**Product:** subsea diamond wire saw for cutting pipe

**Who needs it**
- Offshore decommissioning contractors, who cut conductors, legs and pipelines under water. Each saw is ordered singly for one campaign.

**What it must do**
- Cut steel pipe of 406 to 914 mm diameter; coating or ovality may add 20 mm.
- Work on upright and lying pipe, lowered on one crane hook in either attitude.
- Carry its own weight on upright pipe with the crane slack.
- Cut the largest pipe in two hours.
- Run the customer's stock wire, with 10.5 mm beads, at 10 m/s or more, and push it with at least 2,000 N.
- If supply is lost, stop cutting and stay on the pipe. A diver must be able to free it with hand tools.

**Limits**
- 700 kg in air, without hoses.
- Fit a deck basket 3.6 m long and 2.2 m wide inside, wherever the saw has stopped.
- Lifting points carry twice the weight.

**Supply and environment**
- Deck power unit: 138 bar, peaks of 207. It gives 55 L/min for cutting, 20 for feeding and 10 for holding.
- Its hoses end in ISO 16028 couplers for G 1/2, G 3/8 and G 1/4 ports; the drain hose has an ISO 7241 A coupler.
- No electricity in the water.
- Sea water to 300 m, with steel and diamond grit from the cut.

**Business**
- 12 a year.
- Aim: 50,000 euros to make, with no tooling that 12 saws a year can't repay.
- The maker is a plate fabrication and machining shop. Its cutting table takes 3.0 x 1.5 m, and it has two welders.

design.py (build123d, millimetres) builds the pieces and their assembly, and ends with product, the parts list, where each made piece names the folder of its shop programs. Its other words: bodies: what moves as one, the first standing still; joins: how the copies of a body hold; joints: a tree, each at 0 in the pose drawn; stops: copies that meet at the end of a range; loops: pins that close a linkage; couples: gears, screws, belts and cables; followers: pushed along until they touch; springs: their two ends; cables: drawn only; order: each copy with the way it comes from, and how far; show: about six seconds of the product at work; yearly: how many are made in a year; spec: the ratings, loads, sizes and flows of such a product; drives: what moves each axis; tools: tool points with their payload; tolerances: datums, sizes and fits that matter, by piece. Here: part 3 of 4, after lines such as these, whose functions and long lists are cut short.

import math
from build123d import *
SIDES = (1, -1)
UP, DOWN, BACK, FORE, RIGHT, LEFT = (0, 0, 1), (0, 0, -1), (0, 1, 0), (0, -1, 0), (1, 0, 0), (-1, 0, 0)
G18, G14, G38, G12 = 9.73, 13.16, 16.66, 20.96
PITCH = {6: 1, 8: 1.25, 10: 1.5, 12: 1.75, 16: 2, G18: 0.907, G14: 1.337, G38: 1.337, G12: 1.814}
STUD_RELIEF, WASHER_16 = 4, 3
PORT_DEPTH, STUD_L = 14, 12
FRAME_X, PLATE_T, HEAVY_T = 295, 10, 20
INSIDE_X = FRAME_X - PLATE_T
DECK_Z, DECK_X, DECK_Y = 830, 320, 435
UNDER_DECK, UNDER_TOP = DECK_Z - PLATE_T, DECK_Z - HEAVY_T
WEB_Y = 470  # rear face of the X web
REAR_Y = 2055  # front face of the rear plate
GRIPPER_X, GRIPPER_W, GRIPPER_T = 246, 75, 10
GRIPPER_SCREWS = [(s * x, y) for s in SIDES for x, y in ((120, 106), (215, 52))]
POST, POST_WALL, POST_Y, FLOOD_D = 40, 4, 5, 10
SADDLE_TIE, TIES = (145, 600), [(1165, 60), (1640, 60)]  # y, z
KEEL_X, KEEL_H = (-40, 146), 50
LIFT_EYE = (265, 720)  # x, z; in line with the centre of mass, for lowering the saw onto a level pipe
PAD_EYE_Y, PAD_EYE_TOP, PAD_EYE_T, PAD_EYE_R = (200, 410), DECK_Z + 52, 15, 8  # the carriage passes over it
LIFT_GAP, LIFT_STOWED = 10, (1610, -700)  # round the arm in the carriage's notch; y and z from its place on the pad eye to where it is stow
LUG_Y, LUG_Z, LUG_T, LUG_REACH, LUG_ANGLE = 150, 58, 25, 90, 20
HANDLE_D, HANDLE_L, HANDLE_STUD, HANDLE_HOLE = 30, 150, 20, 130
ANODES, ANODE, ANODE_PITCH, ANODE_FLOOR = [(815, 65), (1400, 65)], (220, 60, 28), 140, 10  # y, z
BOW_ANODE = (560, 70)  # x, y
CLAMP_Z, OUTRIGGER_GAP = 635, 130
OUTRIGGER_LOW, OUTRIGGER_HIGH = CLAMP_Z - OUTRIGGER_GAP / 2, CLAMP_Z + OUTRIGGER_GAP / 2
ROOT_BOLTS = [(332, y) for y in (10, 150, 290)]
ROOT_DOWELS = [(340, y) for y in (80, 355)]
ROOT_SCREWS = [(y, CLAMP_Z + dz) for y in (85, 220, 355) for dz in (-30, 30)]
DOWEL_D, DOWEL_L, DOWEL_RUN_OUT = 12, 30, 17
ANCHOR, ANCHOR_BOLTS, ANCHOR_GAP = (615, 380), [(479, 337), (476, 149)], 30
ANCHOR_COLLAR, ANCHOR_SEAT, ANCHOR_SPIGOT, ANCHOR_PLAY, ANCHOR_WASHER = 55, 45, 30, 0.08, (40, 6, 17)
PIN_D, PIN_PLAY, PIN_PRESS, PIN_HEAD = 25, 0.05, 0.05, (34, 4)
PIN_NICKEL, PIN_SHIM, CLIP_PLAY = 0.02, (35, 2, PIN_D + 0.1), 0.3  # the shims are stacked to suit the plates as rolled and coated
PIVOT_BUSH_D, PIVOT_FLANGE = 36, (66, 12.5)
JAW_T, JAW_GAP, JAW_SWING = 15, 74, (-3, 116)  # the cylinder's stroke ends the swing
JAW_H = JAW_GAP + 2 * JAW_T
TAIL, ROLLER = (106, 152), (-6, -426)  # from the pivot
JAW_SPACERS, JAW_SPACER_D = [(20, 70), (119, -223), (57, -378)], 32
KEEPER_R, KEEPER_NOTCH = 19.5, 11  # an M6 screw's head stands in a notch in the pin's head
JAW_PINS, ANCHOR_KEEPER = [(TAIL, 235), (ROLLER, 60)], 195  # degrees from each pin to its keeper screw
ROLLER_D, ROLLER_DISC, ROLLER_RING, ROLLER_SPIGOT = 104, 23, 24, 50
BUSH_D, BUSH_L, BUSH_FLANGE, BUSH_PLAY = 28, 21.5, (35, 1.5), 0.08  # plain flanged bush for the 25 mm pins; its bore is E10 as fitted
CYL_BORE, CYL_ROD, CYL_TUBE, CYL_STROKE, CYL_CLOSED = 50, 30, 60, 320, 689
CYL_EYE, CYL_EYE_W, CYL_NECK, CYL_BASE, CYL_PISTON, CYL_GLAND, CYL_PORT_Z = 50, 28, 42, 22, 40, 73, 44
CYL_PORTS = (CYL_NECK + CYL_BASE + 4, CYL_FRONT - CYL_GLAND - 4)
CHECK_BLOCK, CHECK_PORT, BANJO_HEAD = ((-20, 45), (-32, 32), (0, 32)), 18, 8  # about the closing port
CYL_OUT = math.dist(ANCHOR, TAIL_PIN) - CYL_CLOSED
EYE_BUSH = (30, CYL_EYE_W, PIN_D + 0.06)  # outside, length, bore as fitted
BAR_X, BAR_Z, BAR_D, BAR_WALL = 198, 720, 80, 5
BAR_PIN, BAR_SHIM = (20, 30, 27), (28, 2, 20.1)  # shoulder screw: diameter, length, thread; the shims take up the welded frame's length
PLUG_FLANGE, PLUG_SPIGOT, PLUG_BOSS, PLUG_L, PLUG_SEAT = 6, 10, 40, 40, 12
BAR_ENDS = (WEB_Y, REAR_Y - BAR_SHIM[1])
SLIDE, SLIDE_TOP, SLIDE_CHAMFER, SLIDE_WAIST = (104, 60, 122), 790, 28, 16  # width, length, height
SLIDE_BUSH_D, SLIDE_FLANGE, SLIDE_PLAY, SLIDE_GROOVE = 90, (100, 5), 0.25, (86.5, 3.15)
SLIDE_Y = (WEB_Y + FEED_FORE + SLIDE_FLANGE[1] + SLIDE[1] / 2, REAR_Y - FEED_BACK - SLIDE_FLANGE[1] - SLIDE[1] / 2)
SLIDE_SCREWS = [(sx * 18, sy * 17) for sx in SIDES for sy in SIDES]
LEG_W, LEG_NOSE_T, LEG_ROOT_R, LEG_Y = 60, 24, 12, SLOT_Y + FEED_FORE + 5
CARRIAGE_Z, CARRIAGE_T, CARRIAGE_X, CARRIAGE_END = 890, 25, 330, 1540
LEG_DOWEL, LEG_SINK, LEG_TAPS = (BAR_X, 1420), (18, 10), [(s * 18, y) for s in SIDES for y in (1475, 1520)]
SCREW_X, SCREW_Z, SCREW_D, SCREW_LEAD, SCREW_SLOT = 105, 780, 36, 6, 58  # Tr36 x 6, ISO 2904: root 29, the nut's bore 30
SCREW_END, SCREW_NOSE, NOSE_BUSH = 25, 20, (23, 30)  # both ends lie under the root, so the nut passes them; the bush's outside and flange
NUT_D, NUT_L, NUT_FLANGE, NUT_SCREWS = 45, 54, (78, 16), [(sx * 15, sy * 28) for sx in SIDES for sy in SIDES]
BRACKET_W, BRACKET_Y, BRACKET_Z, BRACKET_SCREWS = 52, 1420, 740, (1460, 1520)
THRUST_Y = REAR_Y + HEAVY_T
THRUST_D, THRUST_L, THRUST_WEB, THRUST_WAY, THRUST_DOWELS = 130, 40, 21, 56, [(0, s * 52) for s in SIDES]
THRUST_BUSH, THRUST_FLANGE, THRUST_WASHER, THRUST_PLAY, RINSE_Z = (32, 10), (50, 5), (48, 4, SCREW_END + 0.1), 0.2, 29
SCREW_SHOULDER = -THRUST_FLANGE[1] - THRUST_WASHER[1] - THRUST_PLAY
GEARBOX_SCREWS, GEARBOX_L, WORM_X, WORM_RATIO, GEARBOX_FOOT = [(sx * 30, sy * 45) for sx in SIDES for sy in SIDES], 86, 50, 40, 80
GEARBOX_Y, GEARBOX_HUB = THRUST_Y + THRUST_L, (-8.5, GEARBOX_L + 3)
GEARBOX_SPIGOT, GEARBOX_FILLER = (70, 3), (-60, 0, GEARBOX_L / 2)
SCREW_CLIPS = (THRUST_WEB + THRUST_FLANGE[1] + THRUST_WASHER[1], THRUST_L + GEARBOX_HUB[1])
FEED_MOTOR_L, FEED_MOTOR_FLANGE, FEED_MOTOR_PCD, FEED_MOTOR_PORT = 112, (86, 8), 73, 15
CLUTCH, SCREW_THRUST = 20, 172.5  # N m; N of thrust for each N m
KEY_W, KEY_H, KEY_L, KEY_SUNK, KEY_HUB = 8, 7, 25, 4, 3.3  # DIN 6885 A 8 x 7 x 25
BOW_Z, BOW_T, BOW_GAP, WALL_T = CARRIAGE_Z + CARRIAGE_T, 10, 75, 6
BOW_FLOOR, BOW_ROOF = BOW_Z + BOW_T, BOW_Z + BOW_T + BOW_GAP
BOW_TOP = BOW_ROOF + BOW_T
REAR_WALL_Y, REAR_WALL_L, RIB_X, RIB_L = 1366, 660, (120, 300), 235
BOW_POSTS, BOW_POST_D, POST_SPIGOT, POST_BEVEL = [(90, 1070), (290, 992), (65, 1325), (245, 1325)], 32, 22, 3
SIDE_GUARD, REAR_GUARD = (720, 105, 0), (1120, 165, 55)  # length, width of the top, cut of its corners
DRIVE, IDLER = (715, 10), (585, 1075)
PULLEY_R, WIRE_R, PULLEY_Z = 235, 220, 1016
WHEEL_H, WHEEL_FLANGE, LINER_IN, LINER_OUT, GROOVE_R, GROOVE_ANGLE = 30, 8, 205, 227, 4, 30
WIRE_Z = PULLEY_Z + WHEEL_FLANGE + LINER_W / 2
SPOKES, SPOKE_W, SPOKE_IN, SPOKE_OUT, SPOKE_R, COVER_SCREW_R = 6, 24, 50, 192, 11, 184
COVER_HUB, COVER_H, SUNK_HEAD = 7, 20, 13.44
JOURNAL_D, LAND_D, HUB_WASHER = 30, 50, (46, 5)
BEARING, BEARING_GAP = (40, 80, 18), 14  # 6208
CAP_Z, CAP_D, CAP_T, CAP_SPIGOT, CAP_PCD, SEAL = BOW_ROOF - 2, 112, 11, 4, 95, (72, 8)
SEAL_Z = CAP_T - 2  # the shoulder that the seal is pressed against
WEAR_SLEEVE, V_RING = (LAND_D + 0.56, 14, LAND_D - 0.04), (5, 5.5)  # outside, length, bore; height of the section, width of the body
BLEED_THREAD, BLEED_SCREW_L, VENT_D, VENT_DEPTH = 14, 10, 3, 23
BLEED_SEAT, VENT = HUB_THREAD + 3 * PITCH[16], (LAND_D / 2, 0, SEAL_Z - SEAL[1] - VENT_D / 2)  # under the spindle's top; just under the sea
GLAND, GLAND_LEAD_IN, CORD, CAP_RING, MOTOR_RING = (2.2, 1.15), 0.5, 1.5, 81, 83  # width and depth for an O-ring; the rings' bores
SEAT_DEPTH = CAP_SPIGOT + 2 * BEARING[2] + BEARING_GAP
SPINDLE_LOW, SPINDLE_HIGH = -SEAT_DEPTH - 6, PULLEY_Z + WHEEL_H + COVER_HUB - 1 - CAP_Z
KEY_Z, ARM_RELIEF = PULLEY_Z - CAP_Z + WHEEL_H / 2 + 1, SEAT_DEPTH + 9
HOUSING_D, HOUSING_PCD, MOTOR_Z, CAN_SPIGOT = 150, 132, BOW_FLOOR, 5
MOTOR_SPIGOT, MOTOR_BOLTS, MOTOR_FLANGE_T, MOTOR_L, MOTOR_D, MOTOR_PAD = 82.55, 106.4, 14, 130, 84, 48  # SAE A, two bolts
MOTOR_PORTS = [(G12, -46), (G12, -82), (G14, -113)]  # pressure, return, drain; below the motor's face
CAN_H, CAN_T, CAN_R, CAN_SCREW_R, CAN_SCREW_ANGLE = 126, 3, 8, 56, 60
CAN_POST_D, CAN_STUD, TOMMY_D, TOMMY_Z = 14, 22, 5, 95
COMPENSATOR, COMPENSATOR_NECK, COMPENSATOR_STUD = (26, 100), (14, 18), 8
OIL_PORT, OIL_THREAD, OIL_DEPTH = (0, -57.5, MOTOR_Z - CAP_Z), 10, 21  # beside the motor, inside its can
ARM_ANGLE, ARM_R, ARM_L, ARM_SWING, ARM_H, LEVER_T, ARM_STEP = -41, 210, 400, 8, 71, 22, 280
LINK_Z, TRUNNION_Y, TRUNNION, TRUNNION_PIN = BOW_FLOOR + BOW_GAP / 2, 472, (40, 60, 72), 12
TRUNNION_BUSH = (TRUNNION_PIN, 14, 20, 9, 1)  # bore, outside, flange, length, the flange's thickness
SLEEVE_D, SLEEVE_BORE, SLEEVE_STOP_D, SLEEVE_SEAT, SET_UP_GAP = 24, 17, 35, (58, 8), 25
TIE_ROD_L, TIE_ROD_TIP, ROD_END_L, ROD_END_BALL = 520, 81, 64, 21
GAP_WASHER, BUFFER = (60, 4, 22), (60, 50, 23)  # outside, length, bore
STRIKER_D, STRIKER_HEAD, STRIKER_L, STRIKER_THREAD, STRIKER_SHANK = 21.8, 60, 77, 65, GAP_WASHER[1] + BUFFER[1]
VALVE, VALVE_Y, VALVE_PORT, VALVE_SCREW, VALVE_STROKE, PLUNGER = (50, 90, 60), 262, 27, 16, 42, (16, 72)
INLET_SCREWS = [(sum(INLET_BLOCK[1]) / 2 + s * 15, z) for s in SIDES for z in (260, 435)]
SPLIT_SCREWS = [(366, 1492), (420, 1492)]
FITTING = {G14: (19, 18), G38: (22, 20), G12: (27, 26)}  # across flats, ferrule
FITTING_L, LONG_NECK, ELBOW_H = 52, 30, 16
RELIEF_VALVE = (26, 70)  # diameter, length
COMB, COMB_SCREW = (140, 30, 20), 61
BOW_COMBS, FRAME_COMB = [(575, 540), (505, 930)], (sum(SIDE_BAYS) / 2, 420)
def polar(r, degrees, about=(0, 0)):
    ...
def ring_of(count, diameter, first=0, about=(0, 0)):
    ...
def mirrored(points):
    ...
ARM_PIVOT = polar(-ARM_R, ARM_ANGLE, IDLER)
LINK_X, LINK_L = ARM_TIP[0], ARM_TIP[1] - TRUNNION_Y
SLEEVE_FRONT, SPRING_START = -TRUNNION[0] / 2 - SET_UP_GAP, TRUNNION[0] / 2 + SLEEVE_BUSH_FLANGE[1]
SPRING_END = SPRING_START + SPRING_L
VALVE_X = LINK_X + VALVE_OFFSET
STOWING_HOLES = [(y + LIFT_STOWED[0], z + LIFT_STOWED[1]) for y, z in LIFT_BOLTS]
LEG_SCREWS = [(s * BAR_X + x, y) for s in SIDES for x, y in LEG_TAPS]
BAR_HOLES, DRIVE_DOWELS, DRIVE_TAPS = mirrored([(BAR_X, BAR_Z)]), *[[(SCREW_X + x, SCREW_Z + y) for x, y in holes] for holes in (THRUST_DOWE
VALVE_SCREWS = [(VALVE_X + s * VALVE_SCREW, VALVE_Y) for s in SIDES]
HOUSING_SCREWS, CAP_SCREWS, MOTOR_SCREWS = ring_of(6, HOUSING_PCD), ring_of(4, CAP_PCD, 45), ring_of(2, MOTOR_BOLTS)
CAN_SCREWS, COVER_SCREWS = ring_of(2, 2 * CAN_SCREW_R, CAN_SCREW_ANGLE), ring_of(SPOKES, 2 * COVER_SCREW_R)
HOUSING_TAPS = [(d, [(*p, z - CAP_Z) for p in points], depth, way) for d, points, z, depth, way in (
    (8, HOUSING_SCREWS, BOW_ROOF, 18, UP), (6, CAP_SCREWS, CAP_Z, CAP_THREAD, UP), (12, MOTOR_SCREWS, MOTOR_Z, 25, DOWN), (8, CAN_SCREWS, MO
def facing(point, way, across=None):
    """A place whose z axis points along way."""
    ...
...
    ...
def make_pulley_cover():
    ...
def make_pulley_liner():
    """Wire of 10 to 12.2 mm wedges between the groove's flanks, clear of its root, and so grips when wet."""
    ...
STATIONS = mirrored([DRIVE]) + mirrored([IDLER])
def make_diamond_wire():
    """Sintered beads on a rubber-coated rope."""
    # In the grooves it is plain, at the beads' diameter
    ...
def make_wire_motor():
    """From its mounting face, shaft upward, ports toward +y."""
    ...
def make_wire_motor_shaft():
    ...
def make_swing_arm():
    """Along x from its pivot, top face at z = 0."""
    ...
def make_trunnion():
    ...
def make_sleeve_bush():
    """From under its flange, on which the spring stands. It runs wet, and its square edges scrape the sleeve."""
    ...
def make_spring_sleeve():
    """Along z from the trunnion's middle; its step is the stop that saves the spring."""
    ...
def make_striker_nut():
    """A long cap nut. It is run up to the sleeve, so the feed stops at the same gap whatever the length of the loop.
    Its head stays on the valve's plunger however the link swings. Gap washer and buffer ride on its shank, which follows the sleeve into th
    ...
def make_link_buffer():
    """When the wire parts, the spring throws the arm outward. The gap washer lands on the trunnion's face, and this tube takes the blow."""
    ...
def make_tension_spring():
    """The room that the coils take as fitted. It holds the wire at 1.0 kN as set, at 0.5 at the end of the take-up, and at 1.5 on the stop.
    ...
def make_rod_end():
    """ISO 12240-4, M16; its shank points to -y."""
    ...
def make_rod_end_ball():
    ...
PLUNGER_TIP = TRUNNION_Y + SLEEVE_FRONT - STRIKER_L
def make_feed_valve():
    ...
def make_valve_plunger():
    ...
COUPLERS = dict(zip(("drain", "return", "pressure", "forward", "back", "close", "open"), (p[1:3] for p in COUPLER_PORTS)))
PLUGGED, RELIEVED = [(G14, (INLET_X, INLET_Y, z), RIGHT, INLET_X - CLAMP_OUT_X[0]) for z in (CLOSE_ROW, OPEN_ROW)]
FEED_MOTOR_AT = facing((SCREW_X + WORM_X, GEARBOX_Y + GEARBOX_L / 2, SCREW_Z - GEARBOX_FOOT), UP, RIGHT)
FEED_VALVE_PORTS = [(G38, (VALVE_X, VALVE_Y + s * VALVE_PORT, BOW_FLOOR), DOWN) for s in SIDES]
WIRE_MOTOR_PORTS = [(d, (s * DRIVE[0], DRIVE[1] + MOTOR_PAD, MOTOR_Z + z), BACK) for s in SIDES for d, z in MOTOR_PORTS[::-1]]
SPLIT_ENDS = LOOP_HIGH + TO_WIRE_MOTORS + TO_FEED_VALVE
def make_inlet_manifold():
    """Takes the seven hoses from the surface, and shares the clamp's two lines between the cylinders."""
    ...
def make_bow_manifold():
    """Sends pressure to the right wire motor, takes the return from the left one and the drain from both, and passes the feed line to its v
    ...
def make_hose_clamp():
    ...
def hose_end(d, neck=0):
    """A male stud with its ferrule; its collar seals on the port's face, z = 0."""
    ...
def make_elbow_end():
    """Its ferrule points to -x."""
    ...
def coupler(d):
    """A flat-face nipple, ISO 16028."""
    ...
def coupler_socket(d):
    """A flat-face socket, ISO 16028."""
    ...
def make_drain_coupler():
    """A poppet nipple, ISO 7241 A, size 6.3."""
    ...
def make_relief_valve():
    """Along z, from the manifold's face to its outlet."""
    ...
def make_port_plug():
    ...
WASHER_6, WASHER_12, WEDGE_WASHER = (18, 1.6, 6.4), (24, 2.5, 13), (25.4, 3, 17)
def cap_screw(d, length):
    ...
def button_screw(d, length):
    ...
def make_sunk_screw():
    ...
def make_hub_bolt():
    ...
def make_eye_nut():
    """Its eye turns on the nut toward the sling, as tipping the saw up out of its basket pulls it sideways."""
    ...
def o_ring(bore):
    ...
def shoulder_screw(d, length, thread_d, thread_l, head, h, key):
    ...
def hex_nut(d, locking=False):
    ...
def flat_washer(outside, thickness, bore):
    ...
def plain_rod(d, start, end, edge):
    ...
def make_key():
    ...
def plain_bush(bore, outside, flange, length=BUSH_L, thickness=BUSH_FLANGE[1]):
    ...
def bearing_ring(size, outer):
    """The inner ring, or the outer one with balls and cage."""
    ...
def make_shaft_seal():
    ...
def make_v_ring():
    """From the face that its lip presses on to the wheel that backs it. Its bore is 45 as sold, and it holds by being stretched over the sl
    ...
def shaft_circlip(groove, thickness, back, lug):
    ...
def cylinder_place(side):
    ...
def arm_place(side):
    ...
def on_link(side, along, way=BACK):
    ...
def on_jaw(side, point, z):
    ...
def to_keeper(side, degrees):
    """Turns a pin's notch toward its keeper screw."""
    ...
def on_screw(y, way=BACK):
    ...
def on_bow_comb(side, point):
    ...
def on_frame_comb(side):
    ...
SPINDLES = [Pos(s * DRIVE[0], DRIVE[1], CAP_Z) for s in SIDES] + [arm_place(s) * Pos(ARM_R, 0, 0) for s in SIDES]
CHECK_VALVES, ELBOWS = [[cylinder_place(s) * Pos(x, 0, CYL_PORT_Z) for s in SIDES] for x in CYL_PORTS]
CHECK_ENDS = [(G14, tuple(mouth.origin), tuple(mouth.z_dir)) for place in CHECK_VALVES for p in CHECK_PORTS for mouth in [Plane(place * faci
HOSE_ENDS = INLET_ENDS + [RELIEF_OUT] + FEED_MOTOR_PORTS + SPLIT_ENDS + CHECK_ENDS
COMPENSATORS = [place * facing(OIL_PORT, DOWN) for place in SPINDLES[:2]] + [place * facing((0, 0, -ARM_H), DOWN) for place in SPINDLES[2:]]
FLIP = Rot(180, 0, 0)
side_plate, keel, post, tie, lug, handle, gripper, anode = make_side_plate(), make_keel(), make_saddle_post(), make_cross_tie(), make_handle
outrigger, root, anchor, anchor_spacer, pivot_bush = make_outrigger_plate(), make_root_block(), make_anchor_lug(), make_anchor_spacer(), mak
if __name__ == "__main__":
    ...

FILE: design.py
    jaw, jaw_spacer, disc, ring, eye_sleeve, barrel, ram = make_jaw_plate(), make_jaw_spacer(), make_roller_disc(), make_roller_ring(), make_eye_sleeve(), make_cylinder_barrel(), make_cylinder_rod()
    pivot_pin, jaw_pin, anchor_pin, arm_pin = make_pivot_pin(), make_jaw_pin(), make_anchor_pin(), make_arm_pin()
    bar, bar_plug, slide, slide_bush, leg = make_guide_bar(), make_bar_plug(), make_slide_block(), make_slide_bush(), make_carriage_leg()
    thrust_bush, thrust_washer, check_valve, banjo_bolt, compensator = make_thrust_bush(), make_thrust_washer(), make_check_valve(), make_banjo_bolt(), make_compensator()
    top, bottom, throat, outer, rib, bow_post, side_guard = make_bow_top(), make_bow_bottom(), make_throat_wall(), make_outer_wall(), make_bow_rib(), make_bow_post(), make_side_guard()
    housing, can, can_post, motor, motor_shaft = make_motor_housing(), make_motor_can(), make_can_post(), make_wire_motor(), make_wire_motor_shaft()
    spindle, cap, inner_spacer, outer_spacer, seal = make_spindle(), make_bearing_cap(), make_inner_spacer(), make_outer_spacer(), make_shaft_seal()
    wheel, liner, cover, hub_washer, hub_bolt, sunk_screw = make_pulley_wheel(), make_pulley_liner(), make_pulley_cover(), make_hub_washer(), make_hub_bolt(), make_sunk_screw()
    arm, trunnion, sleeve, spring, rod_end, ball = make_swing_arm(), make_trunnion(), make_spring_sleeve(), make_tension_spring(), make_rod_end(), make_rod_end_ball()
    comb, elbow, key, bush = make_hose_clamp(), make_elbow_end(), make_key(), plain_bush(PIN_D, BUSH_D, BUSH_FLANGE[0])
    trunnion_screw, bar_screw = shoulder_screw(TRUNNION_PIN, 12, 10, 16, 18, 9, 6), shoulder_screw(*BAR_PIN[:2], 16, BAR_PIN[2], 30, 14, 10)
    backing, lift_washer, lift_nut = make_backing_plate(), flat_washer(*WASHER_12), hex_nut(12, locking=True)
    sleeve_bush, trunnion_bush, gap_washer, link_buffer = make_sleeve_bush(), plain_bush(*TRUNNION_BUSH), flat_washer(*GAP_WASHER), make_link_buffer()
    wear_sleeve, v_ring, bleed_screw = flat_washer(*WEAR_SLEEVE), make_v_ring(), cap_screw(8, BLEED_SCREW_L)
    anchor_washer, pin_shim, bar_shim = flat_washer(*ANCHOR_WASHER), flat_washer(*PIN_SHIM), flat_washer(*BAR_SHIM)
    washer, clamp_washer, wedge_washer = flat_washer(30, WASHER_16, 17), flat_washer(*WASHER_6), flat_washer(*WEDGE_WASHER)
    striker, eye_nut, eye_bush, cap_ring, motor_ring = make_striker_nut(), make_eye_nut(), spacer(*EYE_BUSH), o_ring(CAP_RING), o_ring(MOTOR_RING)
    nut, lock_nut, dowel, tie_rod = hex_nut(16), hex_nut(16, locking=True), plain_rod(DOWEL_D, 0, DOWEL_L, 1.2), plain_rod(16, -TIE_ROD_L, 0, 0.6)
    clip_25, clip_40, clip_90 = shaft_circlip(23.9, 1.2, 3, 4.4), shaft_circlip(37.5, 1.75, 4.4, 6), shaft_circlip(SLIDE_GROOVE[0], 3, 8.2, 8.8)
    inner_6208, outer_6208 = bearing_ring(BEARING, False), bearing_ring(BEARING, True)
    ends, long_ends = {d: hose_end(d) for d in FITTING}, {d: hose_end(d, LONG_NECK) for d in FITTING}
    caps = {size: cap_screw(*size) for size in ((6, 12), (6, 20), (6, 30), (6, 40), (8, 20), (8, 25), (8, 40), (8, 140), (10, 30), (10, 50), (12, 35), (12, 50), (12, 60), (16, 35), (16, 45), (16, 60), (16, 200), (16, 220))}
    buttons = {size: button_screw(*size) for size in ((6, 25), (8, 12), (8, 25), (10, 25), (10, 35))}

    plate_levels = (OUTRIGGER_LOW - HEAVY_T, OUTRIGGER_HIGH)
    bolts, anchors = mirrored(ROOT_BOLTS), mirrored(ANCHOR_BOLTS)
    roller_end = ROLLER_RING / 2 + ROLLER_DISC
    pins = {"pivot": [Pos(*on_jaw(s, (0, 0), GRIPS["pivot"] / 2)) for s in SIDES],
            "jaw": [Pos(*on_jaw(s, p, JAW_H / 2)) * to_keeper(s, turn) for s in SIDES for p, turn in JAW_PINS],
            "anchor": [Pos(s * ANCHOR[0], ANCHOR[1], CLAMP_Z + GRIPS["anchor"] / 2) * to_keeper(s, ANCHOR_KEEPER) for s in SIDES],
            "arm": [Pos(*p, BOW_TOP) for p in mirrored([ARM_PIVOT])]}
    shims = {kind: [place * Pos(0, 0, -GRIPS[kind] - PIN_SHIM[1]) for place in places] for kind, places in pins.items()}
    clips = {kind: [place * Pos(0, 0, -CLIP_PLAY - 1.2) for place in places] for kind, places in shims.items()}
    slides = [Pos(s * BAR_X, y, BAR_Z) * Rot(0, 0, turn) for s in SIDES for y, turn in zip(SLIDE_Y, (0, 180))]
    bushes = [place * facing((0, -SLIDE[1] / 2, 0), BACK, RIGHT) for place in slides]
    anodes = [facing((s * FRAME_X, y, z), (s, 0, 0), BACK) for s in SIDES for y, z in ANODES] + [facing((*p, BOW_Z), DOWN, BACK) for p in mirrored([BOW_ANODE])]
    combs = [on_bow_comb(s, p) for s in SIDES for p in BOW_COMBS] + [on_frame_comb(s) for s in SIDES]
    comb_screws = [place * facing((s * COMB_SCREW, COMB[1], COMB[2] / 2), BACK) for place in combs for s in SIDES]
    bearings = [place * Pos(0, 0, z) for place in SPINDLES for z in (-CAP_SPIGOT - BEARING[2], -SEAT_DEPTH)]
    pulleys = [place * Pos(0, 0, PULLEY_Z - CAP_Z) for place in SPINDLES]
    motors = [Pos(*p, MOTOR_Z) for p in mirrored([DRIVE])]
    cans = [Pos(*p, BOW_Z - CAN_H) for p in mirrored([DRIVE])]
    thrust = on_screw(THRUST_Y)
    gearbox = on_screw(GEARBOX_Y)
    on_key = facing((-KEY_SUNK, 0, 0), RIGHT, UP)

    assembly = Compound(children=[
        Location() * make_foot_plate(),  # Foot plate-1

        Pos(0, 0, UNDER_TOP) * make_saddle_top(),  # Saddle top-1
        Plane.YZ.offset(-PAD_EYE_T / 2).location * make_pad_eye(),  # Pad eye-1
        Pos(0, 0, UNDER_DECK) * make_deck(),  # Deck-1
        Plane.XZ.offset(-WEB_Y).location * make_x_web(),  # X web-1
        Plane.XZ.offset(-THRUST_Y).location * make_rear_plate(),  # Rear plate-1
        *[Plane.YZ.offset(x).location * side_plate for x in (INSIDE_X, -FRAME_X)],  # Side plate
        *[Plane.YZ.offset(x - PLATE_T / 2).location * keel for x in KEEL_X],  # Keel
        *[Pos(s * (FRAME_X - POST / 2), POST_Y + POST / 2, HEAVY_T) * post for s in SIDES],  # Saddle post
        facing((-INSIDE_X, *SADDLE_TIE), RIGHT, FORE) * make_saddle_tie(),  # Saddle tie-1
        *[facing((-INSIDE_X, y, z), RIGHT, FORE) * tie for y, z in TIES],  # Cross tie
        *[Pos(s * FRAME_X, LUG_Y, 0) * handed(s, LUG_Z, LUG_T) * lug for s in SIDES],  # Handle lug
        *[facing((s * x, y, LUG_Z + LUG_T / 2), (s * (x - FRAME_X), y - LUG_Y, 0), UP) * handle for s in SIDES for x, y in [polar(LUG_REACH, -LUG_ANGLE, (FRAME_X, LUG_Y))]],  # Handle
        *[Pos(0, 0, z) * gripper for z in (HEAVY_T, DECK_Z)],  # Gripper
        *[Pos(*p, z + GRIPPER_T) * buttons[10, 25] for z in (HEAVY_T, DECK_Z) for p in GRIPPER_SCREWS],  # Gripper screw
        *[place * anode for place in anodes],  # Anode
        *[place * Pos(s * ANODE_PITCH / 2, 0, ANODE_FLOOR) * caps[8, 20] for place in anodes for s in SIDES],  # Anode screw
        *[facing((x, THRUST_Y, z), BACK, RIGHT) * eye_nut for x, z in mirrored([LIFT_EYE])],  # Eye nut
        *[facing((x, REAR_Y, z), FORE) * caps[16, 35] for x, z in mirrored([LIFT_EYE])],  # Eye screw
        Plane.YZ.offset(-FRAME_X - HEAVY_T).location * Pos(*LIFT_STOWED) * make_lifting_arm(),  # Lifting arm-1
        *[facing((-FRAME_X - HEAVY_T, *p), LEFT) * caps[12, 60] for p in STOWING_HOLES],  # Lifting bolt
        *[facing((-INSIDE_X, *p), RIGHT) * lift_washer for p in STOWING_HOLES],  # Lifting washer
        *[facing((WASHER_12[1] - INSIDE_X, *p), RIGHT) * lift_nut for p in STOWING_HOLES],  # Lifting nut

        *[handed(s, OUTRIGGER_LOW, OUTRIGGER_GAP) * root for s in SIDES],  # Root block
        *[handed(s, z, HEAVY_T) * outrigger for s in SIDES for z in plate_levels],  # Outrigger plate
        *[Pos(s * x, y, z - DOWEL_L / 2) * dowel for s in SIDES for z in (OUTRIGGER_LOW, OUTRIGGER_HIGH) for x, y in ROOT_DOWELS],  # Root dowel
        *[Plane.YZ.offset(x).location * backing for x in (INSIDE_X - HEAVY_T, -INSIDE_X)],  # Backing plate
        *[facing((s * (INSIDE_X - HEAVY_T), y, z), (-s, 0, 0)) * caps[16, 60] for s in SIDES for y, z in ROOT_SCREWS],  # Root screw
        *[handed(s, z, HEAVY_T) * anchor for s in SIDES for z in (CLAMP_Z - ANCHOR_GAP / 2 - HEAVY_T, CLAMP_Z + ANCHOR_GAP / 2)],  # Anchor lug
        *[Pos(*p, CLAMP_Z) * anchor_spacer for p in anchors],  # Anchor spacer
        *[facing((*p, CLAMP_Z + up * GRIPS["pivot"] / 2), (0, 0, up)) * anchor_washer for up in (1, -1) for p in anchors],  # Anchor washer
        *[Pos(*p, OUTRIGGER_HIGH + HEAVY_T + ANCHOR_WASHER[1]) * caps[16, 220] for p in anchors],  # Anchor bolt
        *[Pos(*p, plate_levels[0] - ANCHOR_WASHER[1]) * FLIP * lock_nut for p in anchors],  # Anchor nut
        *[Pos(*p, OUTRIGGER_HIGH + HEAVY_T) * caps[16, 200] for p in bolts],  # Outrigger bolt
        *[Pos(*p, plate_levels[0]) * FLIP * washer for p in bolts],  # Outrigger washer
        *[Pos(*p, plate_levels[0] - WASHER_16) * FLIP * lock_nut for p in bolts],  # Outrigger nut
        *[facing(on_jaw(s, (0, 0), up * (OUTRIGGER_GAP / 2 - PIVOT_FLANGE[1])), (0, 0, up)) * pivot_bush for s in SIDES for up in (-1, 1)],  # Pivot bush
        *[Pos(*on_jaw(s, (0, 0), 0)) * handed(s, z, JAW_T) * jaw for s in SIDES for z in (-JAW_H / 2, JAW_GAP / 2)],  # Jaw plate
        *[Pos(*on_jaw(s, p, -JAW_GAP / 2)) * jaw_spacer for s in SIDES for p in JAW_SPACERS],  # Jaw spacer
        *[facing(on_jaw(s, p, up * JAW_H / 2), (0, 0, up)) * buttons[10, 35] for s in SIDES for up in (-1, 1) for p in JAW_SPACERS],  # Jaw screw
        *[facing(on_jaw(s, ROLLER, up * roller_end), (0, 0, -up)) * disc for s in SIDES for up in (-1, 1)],  # Roller disc
        *[Pos(*on_jaw(s, ROLLER, -ROLLER_RING / 2)) * ring for s in SIDES],  # Roller ring
        *[facing(on_jaw(s, ROLLER, up * roller_end), (0, 0, up)) * bush for s in SIDES for up in (-1, 1)],  # Roller bush
        *[facing(on_jaw(s, TAIL, up * JAW_GAP / 2), (0, 0, -up)) * eye_sleeve for s in SIDES for up in (-1, 1)],  # Eye sleeve
        *[place * pivot_pin for place in pins["pivot"]],  # Pivot pin
        *[place * pin_shim for place in shims["pivot"]],  # Pivot shim
        *[place * clip_25 for place in clips["pivot"]],  # Pivot circlip
        *[place * jaw_pin for place in pins["jaw"]],  # Jaw pin
        *[place * pin_shim for place in shims["jaw"]],  # Jaw shim
        *[place * clip_25 for place in clips["jaw"]],  # Jaw circlip
        *[place * anchor_pin for place in pins["anchor"]],  # Anchor pin
        *[place * pin_shim for place in shims["anchor"]],  # Anchor shim
        *[place * clip_25 for place in clips["anchor"]],  # Anchor circlip
        *[place * Pos(KEEPER_R, 0, 0) * caps[6, 12] for place in pins["jaw"] + pins["anchor"]],  # Keeper screw
        *[cylinder_place(s) * barrel for s in SIDES],  # Cylinder barrel
        *[cylinder_place(s) * Pos(CYL_OUT, 0, 0) * ram for s in SIDES],  # Cylinder rod
        *[cylinder_place(s) * Pos(x, 0, -CYL_EYE_W / 2) * eye_bush for s in SIDES for x in (0, CYL_CLOSED + CYL_OUT)],  # Eye bush
        *[place * elbow for place in ELBOWS],  # Elbow hose end
        *[place * check_valve for place in CHECK_VALVES],  # Check valve
        *[place * Pos(0, 0, CHECK_BLOCK[2][1]) * banjo_bolt for place in CHECK_VALVES],  # Banjo bolt

        *[facing((x, BAR_ENDS[0] + PLUG_FLANGE, z), BACK) * bar for x, z in BAR_HOLES],  # Guide bar
        *[facing((x, y, z), way) * bar_plug for x, z in BAR_HOLES for y, way in zip(BAR_ENDS, (BACK, FORE))],  # Bar plug
        *[facing((x, REAR_Y, z), FORE) * bar_shim for x, z in BAR_HOLES],  # Bar shim
        *[facing((x, y, z), way) * bar_screw for x, z in BAR_HOLES for y, way in ((WEB_Y - HEAVY_T, FORE), (THRUST_Y, BACK))],  # Bar screw
        *[place * slide for place in slides],  # Slide block
        *[place * slide_bush for place in bushes],  # Slide bush
        *[place * Pos(0, 0, SLIDE[1]) * clip_90 for place in bushes],  # Slide circlip
        *[Pos(s * BAR_X, 0, SLIDE_TOP) * leg for s in SIDES],  # Carriage leg
        *[Pos(s * BAR_X + x, centre + y, SLIDE_TOP + LEG_NOSE_T - LEG_SINK[1]) * caps[10, 30] for s in SIDES for centre in SLIDE_Y for x, y in SLIDE_SCREWS],  # Slide screw
        *[Pos(*p, BOW_Z) * caps[10, 50] for p in LEG_SCREWS],  # Leg screw
        *[Pos(*p, CARRIAGE_Z - DOWEL_L / 2) * dowel for p in mirrored([LEG_DOWEL])],  # Leg dowel
        Pos(0, 0, CARRIAGE_Z) * make_carriage(),  # Carriage-1
        Pos(SCREW_X, BRACKET_Y, SCREW_Z) * make_nut_bracket(),  # Nut bracket-1
        *[Pos(SCREW_X, y, BOW_Z) * caps[12, 50] for y in BRACKET_SCREWS],  # Bracket screw
        on_screw(BRACKET_Y, FORE) * make_lead_nut(),  # Lead nut-1
        *[on_screw(BRACKET_Y, FORE) * Pos(*p, NUT_FLANGE[1]) * caps[6, 30] for p in NUT_SCREWS],  # Nut screw
        thrust * make_lead_screw(),  # Lead screw-1
        on_screw(WEB_Y) * plain_bush(SCREW_NOSE, *NOSE_BUSH),  # Screw bush-1
        thrust * make_thrust_housing(),  # Thrust housing-1
        *[thrust * Pos(*p, -DOWEL_L / 2) * dowel for p in THRUST_DOWELS],  # Thrust dowel
        *[thrust * end * thrust_bush for end in (Location(), Pos(0, 0, THRUST_WEB) * FLIP)],  # Thrust bush
        *[thrust * Pos(0, 0, z) * thrust_washer for z in (SCREW_SHOULDER, THRUST_WEB + THRUST_FLANGE[1])],  # Thrust washer
        *[thrust * Pos(0, 0, z) * clip_25 for z in SCREW_CLIPS],  # Screw circlip
        thrust * Pos(SCREW_END / 2, 0, THRUST_L + GEARBOX_L / 2) * on_key * key,  # Screw key-1
        gearbox * make_gearbox_case(),  # Gearbox case-1
        gearbox * make_gearbox_output(),  # Gearbox output-1
        FEED_MOTOR_AT * make_gearbox_worm(),  # Gearbox worm-1
        *[on_screw(GEARBOX_Y + GEARBOX_L) * Pos(*p) * caps[8, 140] for p in GEARBOX_SCREWS],  # Gearbox screw
        FEED_MOTOR_AT * make_feed_motor(),  # Feed motor-1
        FEED_MOTOR_AT * make_feed_motor_shaft(),  # Feed motor shaft-1
        *[FEED_MOTOR_AT * Pos(*p, -FEED_MOTOR_FLANGE[1]) * FLIP * caps[6, 20] for p in ring_of(4, FEED_MOTOR_PCD, 45)],  # Feed motor screw

        *[handed(s, BOW_ROOF, BOW_T) * top for s in SIDES],  # Bow top
        *[handed(s, BOW_Z, BOW_T) * bottom for s in SIDES],  # Bow bottom
        *[handed(s, BOW_FLOOR, BOW_GAP) * throat for s in SIDES],  # Throat wall
        *[handed(s, BOW_FLOOR, BOW_GAP) * outer for s in SIDES],  # Outer wall
        facing((0, REAR_WALL_Y + WALL_T, BOW_FLOOR), FORE, RIGHT) * make_rear_wall(),  # Rear wall-1
        *[facing((s * x - WALL_T / 2, REAR_WALL_Y - RIB_L / 2, BOW_FLOOR), RIGHT, BACK) * rib for s in SIDES for x in RIB_X],  # Bow rib
        *[Pos(*p, BOW_FLOOR) * bow_post for p in mirrored(BOW_POSTS)],  # Bow post
        *[Pos(*p, CARRIAGE_Z) * FLIP * caps[12, 60] for p in mirrored(BOW_POSTS)],  # Bow screw
        *[guard_place(s) * side_guard for s in SIDES],  # Side guard
        guard_place(0) * make_rear_guard(),  # Rear guard-1
        *[guard_place(s) * Pos(*p) * FLIP * buttons[8, 12] for s in (*SIDES, 0) for p in guard_screws(SIDE_GUARD if s else REAR_GUARD)],  # Guard screw
        *[place * housing for place in SPINDLES[:2]],  # Motor housing
        *[Pos(*p, BOW_TOP) * buttons[8, 25] for at in STATIONS[:2] for p in ring_of(6, HOUSING_PCD, about=at)],  # Housing screw
        *[place * motor for place in motors],  # Wire motor
        *[place * motor_shaft for place in motors],  # Wire motor shaft
        *[place * Pos(0, 0, GLAND[1] / 2) * motor_ring for place in motors],  # Motor O-ring
        *[place * Pos(*p, -MOTOR_FLANGE_T) * FLIP * caps[12, 35] for place in motors for p in MOTOR_SCREWS],  # Motor screw
        *[place * can for place in cans],  # Motor can
        *[place * Pos(*p) * FLIP * can_post for place in motors for p in CAN_SCREWS],  # Can post
        *[place * Pos(*p) * FLIP * caps[8, 20] for place in cans for p in CAN_SCREWS],  # Can screw
        *[place * spindle for place in SPINDLES],  # Spindle
        *[place * Pos(0, 0, SEAL_Z - SEAL[1]) * wear_sleeve for place in SPINDLES],  # Wear sleeve
        *[place * Pos(0, 0, SPINDLE_HIGH - BLEED_SEAT) * bleed_screw for place in SPINDLES],  # Bleed screw
        *[place * inner_6208 for place in bearings],  # Spindle bearing inner
        *[place * outer_6208 for place in bearings],  # Spindle bearing outer
        *[place * Pos(0, 0, BEARING[2]) * inner_spacer for place in bearings[1::2]],  # Inner spacer
        *[place * Pos(0, 0, BEARING[2]) * outer_spacer for place in bearings[1::2]],  # Outer spacer
        *[place * FLIP * clip_40 for place in bearings[1::2]],  # Spindle circlip
        *[place * cap for place in SPINDLES],  # Bearing cap
        *[place * Pos(0, 0, -GLAND[1] / 2) * cap_ring for place in SPINDLES],  # Cap O-ring
        *[place * Pos(0, 0, SEAL_Z) * FLIP * seal for place in SPINDLES],  # Shaft seal
        *[place * Pos(0, 0, CAP_T) * v_ring for place in SPINDLES],  # V-ring
        *[place * Pos(*p, CAP_T) * buttons[6, 25] for place in SPINDLES for p in CAP_SCREWS],  # Cap screw
        *[place * compensator for place in COMPENSATORS],  # Compensator
        *[place * Pos(JOURNAL_D / 2, 0, KEY_Z) * on_key * key for place in SPINDLES],  # Pulley key
        *[place * wheel for place in pulleys],  # Pulley wheel
        *[place * Pos(0, 0, WIRE_Z - PULLEY_Z) * liner for place in pulleys],  # Pulley liner
        *[place * Pos(0, 0, WHEEL_H) * cover for place in pulleys],  # Pulley cover
        *[place * Pos(*p) * FLIP * sunk_screw for place in pulleys for p in COVER_SCREWS],  # Cover screw
        *[place * Pos(0, 0, WHEEL_H + COVER_HUB) * hub_washer for place in pulleys],  # Hub washer
        *[place * Pos(0, 0, WHEEL_H + COVER_HUB + HUB_WASHER[1]) * wedge_washer for place in pulleys],  # Hub lock washer
        *[place * Pos(0, 0, WHEEL_H + COVER_HUB + HUB_WASHER[1] + WEDGE_WASHER[1]) * hub_bolt for place in pulleys],  # Hub bolt
        Pos(0, 0, WIRE_Z) * make_diamond_wire(),  # Diamond wire-1

        *[arm_place(s) * arm for s in SIDES],  # Swing arm
        *[arm_place(s) * end * bush for s in SIDES for end in (Pos(0, 0, -ARM_H) * FLIP, Location())],  # Arm bush
        *[place * arm_pin for place in pins["arm"]],  # Arm pin
        *[place * pin_shim for place in shims["arm"]],  # Arm shim
        *[place * clip_25 for place in clips["arm"]],  # Arm circlip
        *[on_link(s, 0, UP) * trunnion for s in SIDES],  # Trunnion
        *[on_link(s, 0, (0, 0, up)) * Pos(0, 0, TRUNNION[2] / 2 + 12) * trunnion_screw for s in SIDES for up in (-1, 1)],  # Trunnion screw
        *[on_link(s, 0, (0, 0, -up)) * Pos(0, 0, -BOW_GAP / 2) * trunnion_bush for s in SIDES for up in (-1, 1)],  # Trunnion bush
        *[on_link(s, TRUNNION[0] / 2, FORE) * sleeve_bush for s in SIDES],  # Sleeve bush
        *[on_link(s, 0) * sleeve for s in SIDES],  # Spring sleeve
        *[on_link(s, SPRING_START) * spring for s in SIDES],  # Tension spring
        *[on_link(s, -TIE_ROD_TIP, FORE) * tie_rod for s in SIDES],  # Tie rod
        *[on_link(s, SLEEVE_FRONT, FORE) * gap_washer for s in SIDES],  # Gap washer
        *[on_link(s, SLEEVE_FRONT - GAP_WASHER[1], FORE) * link_buffer for s in SIDES],  # Link buffer
        *[on_link(s, SLEEVE_FRONT, FORE) * striker for s in SIDES],  # Striker nut
        *[on_link(s, SPRING_END + SLEEVE_SEAT[1]) * lock_nut for s in SIDES],  # Adjusting nut
        *[on_link(s, LINK_L - ROD_END_L, FORE) * nut for s in SIDES],  # Jam nut
        *[on_link(s, LINK_L, UP) * rod_end for s in SIDES],  # Rod end
        *[on_link(s, LINK_L, UP) * ball for s in SIDES],  # Rod end ball
        *[on_link(s, LINK_L, UP) * Pos(0, 0, ROD_END_BALL / 2) * washer for s in SIDES],  # Lever washer
        *[on_link(s, LINK_L, DOWN) * Pos(0, 0, ROD_END_BALL / 2) * caps[16, 45] for s in SIDES],  # Lever screw
        Pos(VALVE_X, VALVE_Y, BOW_FLOOR) * make_feed_valve(),  # Feed valve-1
        facing((VALVE_X, PLUNGER_TIP, LINK_Z), BACK, RIGHT) * make_valve_plunger(),  # Valve plunger-1
        *[Pos(*p, BOW_Z) * FLIP * caps[8, 25] for p in VALVE_SCREWS],  # Valve screw

        Location() * make_inlet_manifold(),  # Inlet manifold-1
        *[facing((INSIDE_X, *p), LEFT) * caps[10, 30] for p in INLET_SCREWS],  # Inlet screw
        facing(*PLUGGED[1:3]) * make_port_plug(),  # Port plug-1
        facing(*RELIEVED[1:3]) * make_relief_valve(),  # Relief valve-1
        facing(*COUPLERS["pressure"]) * coupler(G12),  # Large coupler-1
        facing(*COUPLERS["return"]) * coupler_socket(G12),  # Large socket-1
        facing(*COUPLERS["forward"]) * coupler(G38),  # Middle coupler-1
        facing(*COUPLERS["back"]) * coupler_socket(G38),  # Middle socket-1
        facing(*COUPLERS["close"]) * coupler(G14),  # Small coupler-1
        facing(*COUPLERS["open"]) * coupler_socket(G14),  # Small socket-1
        facing(*COUPLERS["drain"]) * make_drain_coupler(),  # Drain coupler-1
        Location() * make_bow_manifold(),  # Bow manifold-1
        *[Pos(*p, BOW_Z) * caps[8, 40] for p in SPLIT_SCREWS],  # Manifold screw
        *[facing(*p[1:3]) * ends[G12] for p in HOSE_ENDS if p[0] == G12],  # Large hose end
        *[facing(*p[1:3]) * ends[G38] for p in HOSE_ENDS if p[0] == G38],  # Middle hose end
        *[facing(*p[1:3]) * ends[G14] for p in HOSE_ENDS if p[0] == G14],  # Small hose end
        *[facing(*p[1:3]) * long_ends[G12] for p in WIRE_MOTOR_PORTS if p[0] == G12],  # Motor hose end
        *[facing(*p[1:3]) * long_ends[G14] for p in WIRE_MOTOR_PORTS if p[0] == G14],  # Drain hose end
        *[facing(*p[1:3]) * long_ends[G38] for p in FEED_VALVE_PORTS],  # Valve hose end
        *[place * comb for place in combs],  # Hose clamp
        *[place * clamp_washer for place in comb_screws],  # Clamp washer
        *[place * Pos(0, 0, WASHER_6[1]) * caps[6, 40] for place in comb_screws],  # Clamp screw
    ])


# ---- The product ----

YELLOW, BLACK, STEEL = "#f2cf0a paint", "black plastic", "stainless steel"
PLATE, SHEET, A4, ACETAL = "aluminium 6061-T6", "aluminium 5052-H32", "stainless steel 316", "acetal (POM)"
PIN_STEEL = "alloy steel 42CrMo4"  # bar as sold, quenched and tempered, yield 650 MPa at least; the clamp bends its pins to 333 at 138 bar and 500 at 207
END_NAMES = {G12: "Large hose end", G38: "Middle hose end", G14: "Small hose end"}


def made(material, finish, *names):
    return {name: {"folder": name.lower().replace(" ", "_"), "material": material, "finish": finish} for name in names}


def standard(size, *names):
    return {name: {"bought": size, "finish": STEEL} for name in names}


def unit(name, grams, finish=STEEL, material=A4, **more):
    return {"bought": name, "material": material, "finish": finish, "grams": grams, **more}


def thread(male, d, at, way, depth):
    return {"male": male, "d": d, "pitch": PITCH[d], "from": list(at), "to": [a + w * depth for a, w in zip(at, way)]}


def stud(d):
    return [thread(True, d, (0, 0, 0), DOWN, STUD_L)]


def share(k, *kinds):
    """The k-th set of copies. A kind is a name, or a name with the number of copies in a set."""
    return [f"{name}-{k * count + n + 1}" for name, count in (kind if isinstance(kind, tuple) else (kind, 1) for kind in kinds) for n in range(count)]


def one(k, name):
    return f"{name}-{k + 1}"


def ends_of(ports):
    return [one([p for p in HOSE_ENDS if p[0] == at[0]].index(at), END_NAMES[at[0]]) for at in ports]


def put(copies, way, travel):
    return {"put": [copies] if isinstance(copies, str) else copies, "from": list(way), "travel": travel}


def guide(copies, *moves):
    return {"put": [copies] if isinstance(copies, str) else copies, "path": [list(move) for move in moves]}


def group(name, first, *steps):
    return {"group": name, "steps": [{"put": [first] if isinstance(first, str) else first}, *steps]}


def hinge(name, on, moves, at, axis=UP, **more):
    return {"name": name, "type": "hinge", "on": on, "moves": moves, "at": list(at), "axis": list(axis), **more}


def slider(name, on, moves, at, axis, span, **more):
    return {"name": name, "type": "slide", "on": on, "moves": moves, "at": list(at), "axis": list(axis), "range": span, **more}


HANDS = [(0, 1, "right"), (1, -1, "left")]
PULLEYS = ["right drive", "left drive", "right idler", "left idler"]
CYLINDER = "hydraulic cylinder 50/30 x 320, eye ends bored 30, chromed stainless rod, 250 bar"  # closing at 138 bar against a shut line puts 215 on the rod's side
WIRE_MOTOR = "orbital hydraulic motor 100 cm3, SAE A, 25 mm keyed shaft, case drain, 207 bar"
FEED_MOTOR = "orbital hydraulic motor 32 cm3, 16 mm keyed shaft, end ports, 207 bar"
GEARBOX = f"worm gearbox 40:1, size 50, hollow shaft 25, marine coated, full of oil, G 1/8 filler, with slip clutch set to {CLUTCH} N m"
LEAD_SCREW = "lead screw Tr36 x 6, stainless, with machined ends and flanged bronze nut"
FEED_VALVE = f"hydraulic deceleration valve G 3/8, sprung plunger, shut at 18 of its {VALVE_STROKE} mm, free reverse flow, 207 bar"
ROD_END = "female rod end M16, right-hand, bore 16, stainless"
CLIP_25 = unit("shaft circlip DIN 471 25 x 1.2, groove 23.9 x 1.3", 1.8, material="stainless spring steel 301", flexible=True)
PLAIN_BUSH = unit("flanged plain bush 25 x 28 x 21.5, flange 35, acetal", 4.5, "dark grey plastic", ACETAL)
SHIM_25 = unit("shim ring DIN 988 25 x 35 x 2, stainless", 7.5)
PARALLEL_KEY = unit("parallel key DIN6885 A 8 x 7 x 25, stainless", 10)

PIECES = {
    **made(PLATE, YELLOW, "Foot plate", "Saddle top", "Deck", "X web", "Rear plate", "Side plate", "Keel", "Saddle post", "Saddle tie", "Cross tie", "Handle lug", "Pad eye", "Lifting arm"),
    **made(PLATE, YELLOW, "Root block", "Backing plate", "Outrigger plate", "Anchor lug", "Anchor spacer", "Jaw plate", "Jaw spacer"),
    **made(PLATE, YELLOW, "Carriage", "Carriage leg", "Nut bracket", "Slide block", "Thrust housing"),
    **made(PLATE, YELLOW, "Bow top", "Bow bottom", "Rear wall", "Bow rib", "Bow post", "Motor housing", "Swing arm", "Pulley wheel", "Pulley cover"),
    **made(SHEET, YELLOW, "Throat wall", "Outer wall", "Side guard", "Rear guard", "Motor can"),
    **made(PLATE, "black anodised", "Handle", "Bearing cap", "Trunnion", "Inlet manifold", "Bow manifold"),
    **made(A4, STEEL, "Arm pin", "Roller disc", "Guide bar", "Bar plug", "Thrust washer", "Spindle", "Inner spacer", "Outer spacer", "Hub washer", "Spring sleeve", "Striker nut", "Can post", "Tension spring"),
    **made(PIN_STEEL, "nickel", "Pivot pin", "Anchor pin"),
    **made(PIN_STEEL, YELLOW, "Jaw pin"),
    **made("wear steel 450 HB", YELLOW, "Gripper"),
    **made("phenolic laminate", BLACK, "Pivot bush", "Thrust bush"),
    **made(ACETAL, BLACK, "Roller ring", "Eye sleeve", "Slide bush", "Sleeve bush", "Hose clamp"),
    **made("rubber NBR", "black rubber", "Pulley liner"),
    **made("TPU", "black rubber", "Link buffer"),

    "Diamond wire": unit("diamond wire loop 10.5 mm, 40 sintered beads a metre, rubber-coated steel rope", 1900, "dark grey rubber", "rubber-coated steel rope"),
    "Wire motor": unit(WIRE_MOTOR, 4900, "black paint", "cast iron", threads=[thread(False, d, (0, MOTOR_PAD, z), FORE, PORT_DEPTH) for d, z in MOTOR_PORTS]),
    "Wire motor shaft": unit(WIRE_MOTOR, 1100, "bright steel", "alloy steel 42CrMo4"),
    "Feed motor": unit(FEED_MOTOR, 1850, "black paint", "cast iron", threads=[thread(False, G38, (0, s * FEED_MOTOR_PORT, -FEED_MOTOR_L), UP, PORT_DEPTH) for s in SIDES]),
    "Feed motor shaft": unit(FEED_MOTOR, 420, "bright steel", "alloy steel 42CrMo4"),

    "Gearbox case": unit(GEARBOX, 2300, "black paint", "aluminium A380", threads=[thread(False, 6, WORM.from_local_coords(p), FORE, PORT_DEPTH) for p in ring_of(4, FEED_MOTOR_PCD, 45)] + [thread(False, G18, GEARBOX_FILLER, RIGHT, OIL_THREAD)]),
    "Gearbox output": unit(GEARBOX, 1000, "bronze", "phosphor bronze"),
    "Gearbox worm": unit(GEARBOX, 440, "bright steel", "case-hardening steel 16MnCr5"),
    "Lead screw": unit(LEAD_SCREW, 11200),
    "Lead nut": unit(LEAD_SCREW, 720, "bronze", "phosphor bronze"),
    "Cylinder barrel": unit(CYLINDER, 4700, "black paint", "steel", threads=[thread(False, G38, (x, 0, CYL_PORT_Z), DOWN, PORT_DEPTH) for x in CYL_PORTS]),
    "Cylinder rod": unit(CYLINDER, 4000, "chrome", "stainless steel, hard chromed"),
    "Feed valve": unit(FEED_VALVE, 1700, threads=[thread(False, G38, (0, s * VALVE_PORT, 0), UP, PORT_DEPTH) for s in SIDES] + [thread(False, 8, (s * VALVE_SCREW, 0, 0), UP, 18) for s in SIDES]),
    "Valve plunger": unit(FEED_VALVE, 110),
    "Check valve": unit("pilot-operated check valve, banjo mounted G 3/8, ports G 1/4, leak-free poppet, manual release, stainless, 350 bar", 850, "black paint", threads=[thread(False, G14, at, [-w for w in way], PORT_DEPTH) for at, way in CHECK_PORTS]),
    "Banjo bolt": unit("banjo bolt G 3/8 with bonded seals, stainless, 350 bar", 85, threads=[thread(True, G38, (0, 0, -CHECK_BLOCK[2][1]), DOWN, STUD_L)]),
    "Compensator": unit("oil pressure compensator 20 cm3, sprung piston, 0.3 bar over ambient, filling nipple, G 1/8 stud with captive seal, stainless", 190, threads=[thread(True, G18, (0, 0, 0), DOWN, COMPENSATOR_STUD)]),
    "Relief valve": unit("in-line relief valve G 1/4, sealed at 230 bar, swivel stud inlet with captive seal, stainless, 350 bar", 280, threads=stud(G14) + [thread(False, G14, (0, 0, RELIEF_VALVE[1]), DOWN, PORT_DEPTH)]),
    "Port plug": unit("screw plug DIN908 G1/4 with captive seal, stainless, hexagon socket 6", 16, threads=stud(G14)),
    "Large coupler": unit("flat-face coupler nipple ISO 16028, G 1/2 with captive seal, stainless, 250 bar", 240, threads=stud(G12)),
    "Middle coupler": unit("flat-face coupler nipple ISO 16028, G 3/8 with captive seal, stainless, 250 bar", 150, threads=stud(G38)),
    "Small coupler": unit("flat-face coupler nipple ISO 16028, G 1/4 with captive seal, stainless, 300 bar", 120, threads=stud(G14)),
    "Large socket": unit("flat-face coupler socket ISO 16028, G 1/2 with captive seal, stainless, 250 bar", 460, threads=stud(G12)),
    "Middle socket": unit("flat-face coupler socket ISO 16028, G 3/8 with captive seal, stainless, 250 bar", 290, threads=stud(G38)),
    "Small socket": unit("flat-face coupler socket ISO 16028, G 1/4 with captive seal, stainless, 300 bar", 190, threads=stud(G14)),
    "Drain coupler": unit("poppet coupler nipple ISO 7241 A, G 1/4 with captive seal, stainless, 250 bar", 70, threads=stud(G14)),
    "Large hose end": unit("crimped hose end DN12, G 1/2 swivel stud with captive seal, 275 bar", 165, threads=stud(G12)),
    "Middle hose end": unit("crimped hose end DN6, G 3/8 swivel stud with captive seal, 330 bar", 110, threads=stud(G38)),
    "Small hose end": unit("crimped hose end DN6, G 1/4 swivel stud with captive seal, 400 bar", 85, threads=stud(G14)),
    "Motor hose end": unit("crimped hose end DN12, long G 1/2 swivel stud with captive seal, 275 bar", 220, threads=stud(G12)),
    "Drain hose end": unit("crimped hose end DN6, long G 1/4 swivel stud with captive seal, 400 bar", 110, threads=stud(G14)),
    "Valve hose end": unit("crimped hose end DN6, long G 3/8 swivel stud with captive seal, 330 bar", 160, threads=stud(G38)),
    "Elbow hose end": unit("crimped hose end DN6, G 3/8 banjo elbow with sealing rings, stainless, 330 bar", 170, "black paint", threads=stud(G38)),
    "Anode": unit("bolt-on zinc anode 220 x 60 x 28, holes 140 apart", 2200, "zinc", "zinc"),
    "Rod end": unit(ROD_END, 157, threads=[thread(False, 16, (0, -ROD_END_L, 0), BACK, 28)]),
    "Rod end ball": unit(ROD_END, 53),
    "Spindle bearing inner": unit("ball bearing 6208, open, 40 x 80 x 18, stainless", 110, material="stainless steel 420"),
    "Spindle bearing outer": unit("ball bearing 6208, open, 40 x 80 x 18, stainless", 260, material="stainless steel 420"),
    "Shaft seal": unit("rotary shaft seal 50 x 72 x 8, type AS, nbr, stainless spring", 37, "black rubber", "rubber"),
    "Wear sleeve": unit("shaft wear sleeve 50 x 14, wall 0.28, stainless with a hard coat of 80 HRC, plunge ground, flange removed", 5),
    "V-ring": unit("V-ring seal VA-50, for shafts of 48 to 53, fitted width 7, nbr", 6, "black rubber", "rubber NBR"),
    "Bleed screw": unit(f"sealing screw M8 x {BLEED_SCREW_L}, hexagon socket 6, captive nbr O-ring under the head, stainless", 10, threads=[thread(True, 8, (0, 0, 0), DOWN, BLEED_SCREW_L)]),
    "Trunnion bush": unit("flanged plain bush 12 x 14 x 9, flange 20, acetal", 0.8, "dark grey plastic", ACETAL),
    "Trunnion screw": unit("shoulder screw 12 x 12, M10, ISO 7379, stainless", 34, threads=[thread(True, 10, (0, 0, -12), DOWN, 16)]),
    "Bar screw": unit("shoulder screw 20 x 30, M16, ISO 7379, stainless", 190, threads=[thread(True, 16, (0, 0, -BAR_PIN[1]), DOWN, BAR_PIN[2])]),
    "Bar shim": unit("shim ring DIN 988 20 x 28 x 2, stainless", 4.8),
    "Anchor washer": unit("heavy washer DIN 7349 M16, 17 x 40 x 6, stainless", 49, YELLOW),
    "Screw bush": unit("flanged plain bush 20 x 23 x 21.5, flange 30, acetal", 3.7, "dark grey plastic", ACETAL),
    "Eye bush": unit("plain bush 25 x 30 x 28, bronze with graphite plugs", 50, "bronze", "phosphor bronze"),
    "Eye nut": unit("swivelling lifting eye nut M16, 700 kg from any side, alloy steel", 270, "black paint", PIN_STEEL, threads=[thread(False, 16, (0, 0, 0), UP, 15)]),
    "Hub lock washer": unit("wedge-lock washer pair M16, 17 x 25.4 x 3, stainless", 6.3),
    "Cap O-ring": {"bought": f"ORING {CAP_RING}x{CORD}", "material": "rubber NBR", "finish": "black rubber"},
    "Motor O-ring": {"bought": f"ORING {MOTOR_RING}x{CORD}", "material": "rubber NBR", "finish": "black rubber"},
    "Clamp washer": unit("large washer ISO 7093 M6, 6.4 x 18 x 1.6, stainless", 2.8),
    "Gap washer": unit("large washer DIN 9021 M20, 22 x 60 x 4, stainless", 77),
    "Spindle circlip": unit("shaft circlip DIN 471 40 x 1.75, groove 37.5 x 1.85", 6, material="stainless spring steel 301", flexible=True),
    "Slide circlip": unit("shaft circlip DIN 471 90 x 3, groove 86.5 x 3.15", 44, material="stainless spring steel 301", flexible=True),
    **dict.fromkeys(["Pivot circlip", "Jaw circlip", "Anchor circlip", "Arm circlip", "Screw circlip"], CLIP_25),
    **dict.fromkeys(["Pivot shim", "Jaw shim", "Anchor shim", "Arm shim"], SHIM_25),
    **dict.fromkeys(["Roller bush", "Arm bush"], PLAIN_BUSH),
    **dict.fromkeys(["Pulley key", "Screw key"], PARALLEL_KEY),
    # Fasteners are A4-70. Those in tapped holes, but for the anodes', are set with medium thread locker
    **standard("ISO4762 M6x12", "Keeper screw"),
    **standard("ISO4762 M6x20", "Feed motor screw"),
    **standard("ISO4762 M6x30", "Nut screw"),
    **standard("ISO4762 M6x40", "Clamp screw"),
    **standard("ISO4762 M8x20", "Can screw", "Anode screw"),
    **standard("ISO4762 M8x25", "Valve screw"),
    **standard("ISO4762 M8x40", "Manifold screw"),
    **standard("ISO4762 M8x140", "Gearbox screw"),
    **standard("ISO4762 M10x30", "Slide screw", "Inlet screw"),
    **standard("ISO4762 M10x50", "Leg screw"),
    **standard("ISO4762 M12x35", "Motor screw"),
    **standard("ISO4762 M12x50", "Bracket screw"),
    **standard("ISO4762 M12x60", "Bow screw", "Lifting bolt"),
    **standard("ISO4762 M16x35", "Eye screw"),
    **standard("ISO4762 M16x45", "Lever screw"),
    **standard("ISO4762 M16x60", "Root screw"),
    **standard("ISO4762 M16x200", "Outrigger bolt"),
    **standard("ISO4762 M16x220", "Anchor bolt"),
    **standard("ISO7380 M6x25", "Cap screw"),
    **standard("ISO7380 M8x12", "Guard screw"),
    **standard("ISO7380 M8x25", "Housing screw"),
    **standard("ISO10642 M6x40", "Cover screw"),
    **standard("ISO7380 M10x25", "Gripper screw"),
    **standard("ISO7380 M10x35", "Jaw screw"),
    **standard("ISO4017 M16x30", "Hub bolt"),
    **standard("ISO7040 M12", "Lifting nut"),
    **standard("ISO7040 M16", "Outrigger nut", "Anchor nut", "Adjusting nut"),
    **standard("ISO4032 M16", "Jam nut"),
    **standard("ISO7089 M12", "Lifting washer"),
    **standard("ISO7089 M16", "Outrigger washer", "Lever washer"),
    **standard("ISO2338 12x30", "Root dowel", "Leg dowel", "Thrust dowel"),
    **standard(f"ROD M16x{TIE_ROD_L}", "Tie rod"),
}
PIECES["Handle"]["threads"] = [thread(True, 12, (0, 0, -STUD_RELIEF), DOWN, HANDLE_STUD - STUD_RELIEF)]
PIECES["Can post"]["threads"] = [thread(True, 8, (0, 0, -STUD_RELIEF), DOWN, CAN_STUD - STUD_RELIEF)]
PIECES["Striker nut"]["threads"] = [thread(False, 16, (0, 0, 0), UP, STRIKER_THREAD)]
PIECES["Motor housing"]["threads"] = [thread(False, d, p, [-w for w in way], depth) for d, points, depth, way in HOUSING_TAPS for p in points] + [thread(False, G18, OIL_PORT, UP, OIL_THREAD)]
PIECES["Handle lug"]["threads"] = [thread(False, 12, (*polar(LUG_REACH, -LUG_ANGLE), LUG_T / 2), (*polar(-1, -LUG_ANGLE), 0), HANDLE_STUD + 4)]

SPINDLE_SEAT = [("Spindle bearing outer", 2), "Outer spacer", "Bearing cap", "Cap O-ring", "Shaft seal", ("Cap screw", 4), "Compensator"]
BODIES = {
    "frame": ["Foot plate-1"],
    "bow": share(0, ("Slide block", 4), ("Slide bush", 4), ("Slide circlip", 4), ("Carriage leg", 2), ("Slide screw", 16), ("Leg screw", 8), ("Leg dowel", 2), "Carriage", "Nut bracket",
                 ("Bracket screw", 2), "Lead nut", ("Nut screw", 4), ("Bow top", 2), ("Bow bottom", 2), ("Throat wall", 2), ("Outer wall", 2), "Rear wall", ("Bow rib", 4), ("Bow post", 8),
                 ("Bow screw", 8), ("Side guard", 2), "Rear guard", ("Guard screw", 12), ("Motor housing", 2), ("Housing screw", 12), ("Wire motor", 2), ("Motor screw", 4), ("Motor can", 2),
                 ("Motor O-ring", 2), ("Can post", 4), ("Can screw", 4), "Diamond wire", ("Arm pin", 2), ("Arm shim", 2), ("Arm circlip", 2), ("Trunnion bush", 4), "Feed valve", ("Valve screw", 2), "Bow manifold", ("Manifold screw", 2), ("Motor hose end", 4),
                 ("Drain hose end", 2), ("Valve hose end", 2), ("Hose clamp", 4), ("Clamp washer", 8), ("Clamp screw", 8))
    + share(0, *SPINDLE_SEAT) + share(1, *SPINDLE_SEAT) + share(2, ("Anode", 2), ("Anode screw", 4)) + ends_of(SPLIT_ENDS),
    "feed screw": share(0, "Lead screw", ("Thrust washer", 2), ("Screw circlip", 2), "Screw key", "Gearbox output"),
    "feed rotor": share(0, "Gearbox worm", "Feed motor shaft"),
    "plunger": ["Valve plunger-1"],
}
for k, name in enumerate(PULLEYS):
    BODIES[name] = share(k, "Spindle", "Wear sleeve", "V-ring", "Bleed screw", ("Spindle bearing inner", 2), "Inner spacer", "Spindle circlip", "Pulley key", "Pulley wheel", "Pulley liner", "Pulley cover", ("Cover screw", SPOKES), "Hub washer", "Hub lock washer", "Hub bolt")
for k, s, hand in HANDS:
    BODIES[f"{hand} drive"] += share(k, "Wire motor shaft")
    BODIES[f"{hand} jaw"] = share(k, ("Jaw plate", 2), ("Jaw spacer", 3), ("Jaw screw", 6), ("Eye sleeve", 2), ("Jaw pin", 2), ("Jaw shim", 2), ("Jaw circlip", 2), ("Keeper screw", 2), "Pivot pin", "Pivot shim", "Pivot circlip")
    BODIES[f"{hand} roller"] = share(k, ("Roller disc", 2), "Roller ring", ("Roller bush", 2))
    BODIES[f"{hand} barrel"] = share(k, "Cylinder barrel", "Elbow hose end", "Check valve", "Banjo bolt") + [one(2 * k, "Eye bush")] + ends_of(CHECK_ENDS[3 * k:3 * k + 3])
    BODIES[f"{hand} ram"] = [one(k, "Cylinder rod"), one(2 * k + 1, "Eye bush")]
    BODIES[f"{hand} arm"] = share(k, "Swing arm", ("Arm bush", 2), "Rod end ball", "Lever washer", "Lever screw") + share(k + 2, *SPINDLE_SEAT)
    BODIES[f"{hand} trunnion"] = share(k, "Trunnion", "Sleeve bush", ("Trunnion screw", 2), "Tension spring")
    BODIES[f"{hand} tie rod"] = share(k, "Tie rod", "Spring sleeve", "Gap washer", "Link buffer", "Striker nut", "Adjusting nut", "Jam nut", "Rod end")

WELDS = [("X web-1", "Foot plate-1"), ("Deck-1", "Saddle top-1"), ("Deck-1", "X web-1"), ("Deck-1", "Rear plate-1"), ("Bow top-1", "Bow top-2"), ("Bow bottom-1", "Bow bottom-2"),
         ("Throat wall-1", "Throat wall-2"), ("Outer wall-1", "Outer wall-2"), ("Pad eye-1", "Saddle top-1")]
PRESSED = [("Screw bush-1", "X web-1")] + [(copy, "Thrust housing-1") for copy in share(0, ("Thrust bush", 2), ("Thrust dowel", 2))]
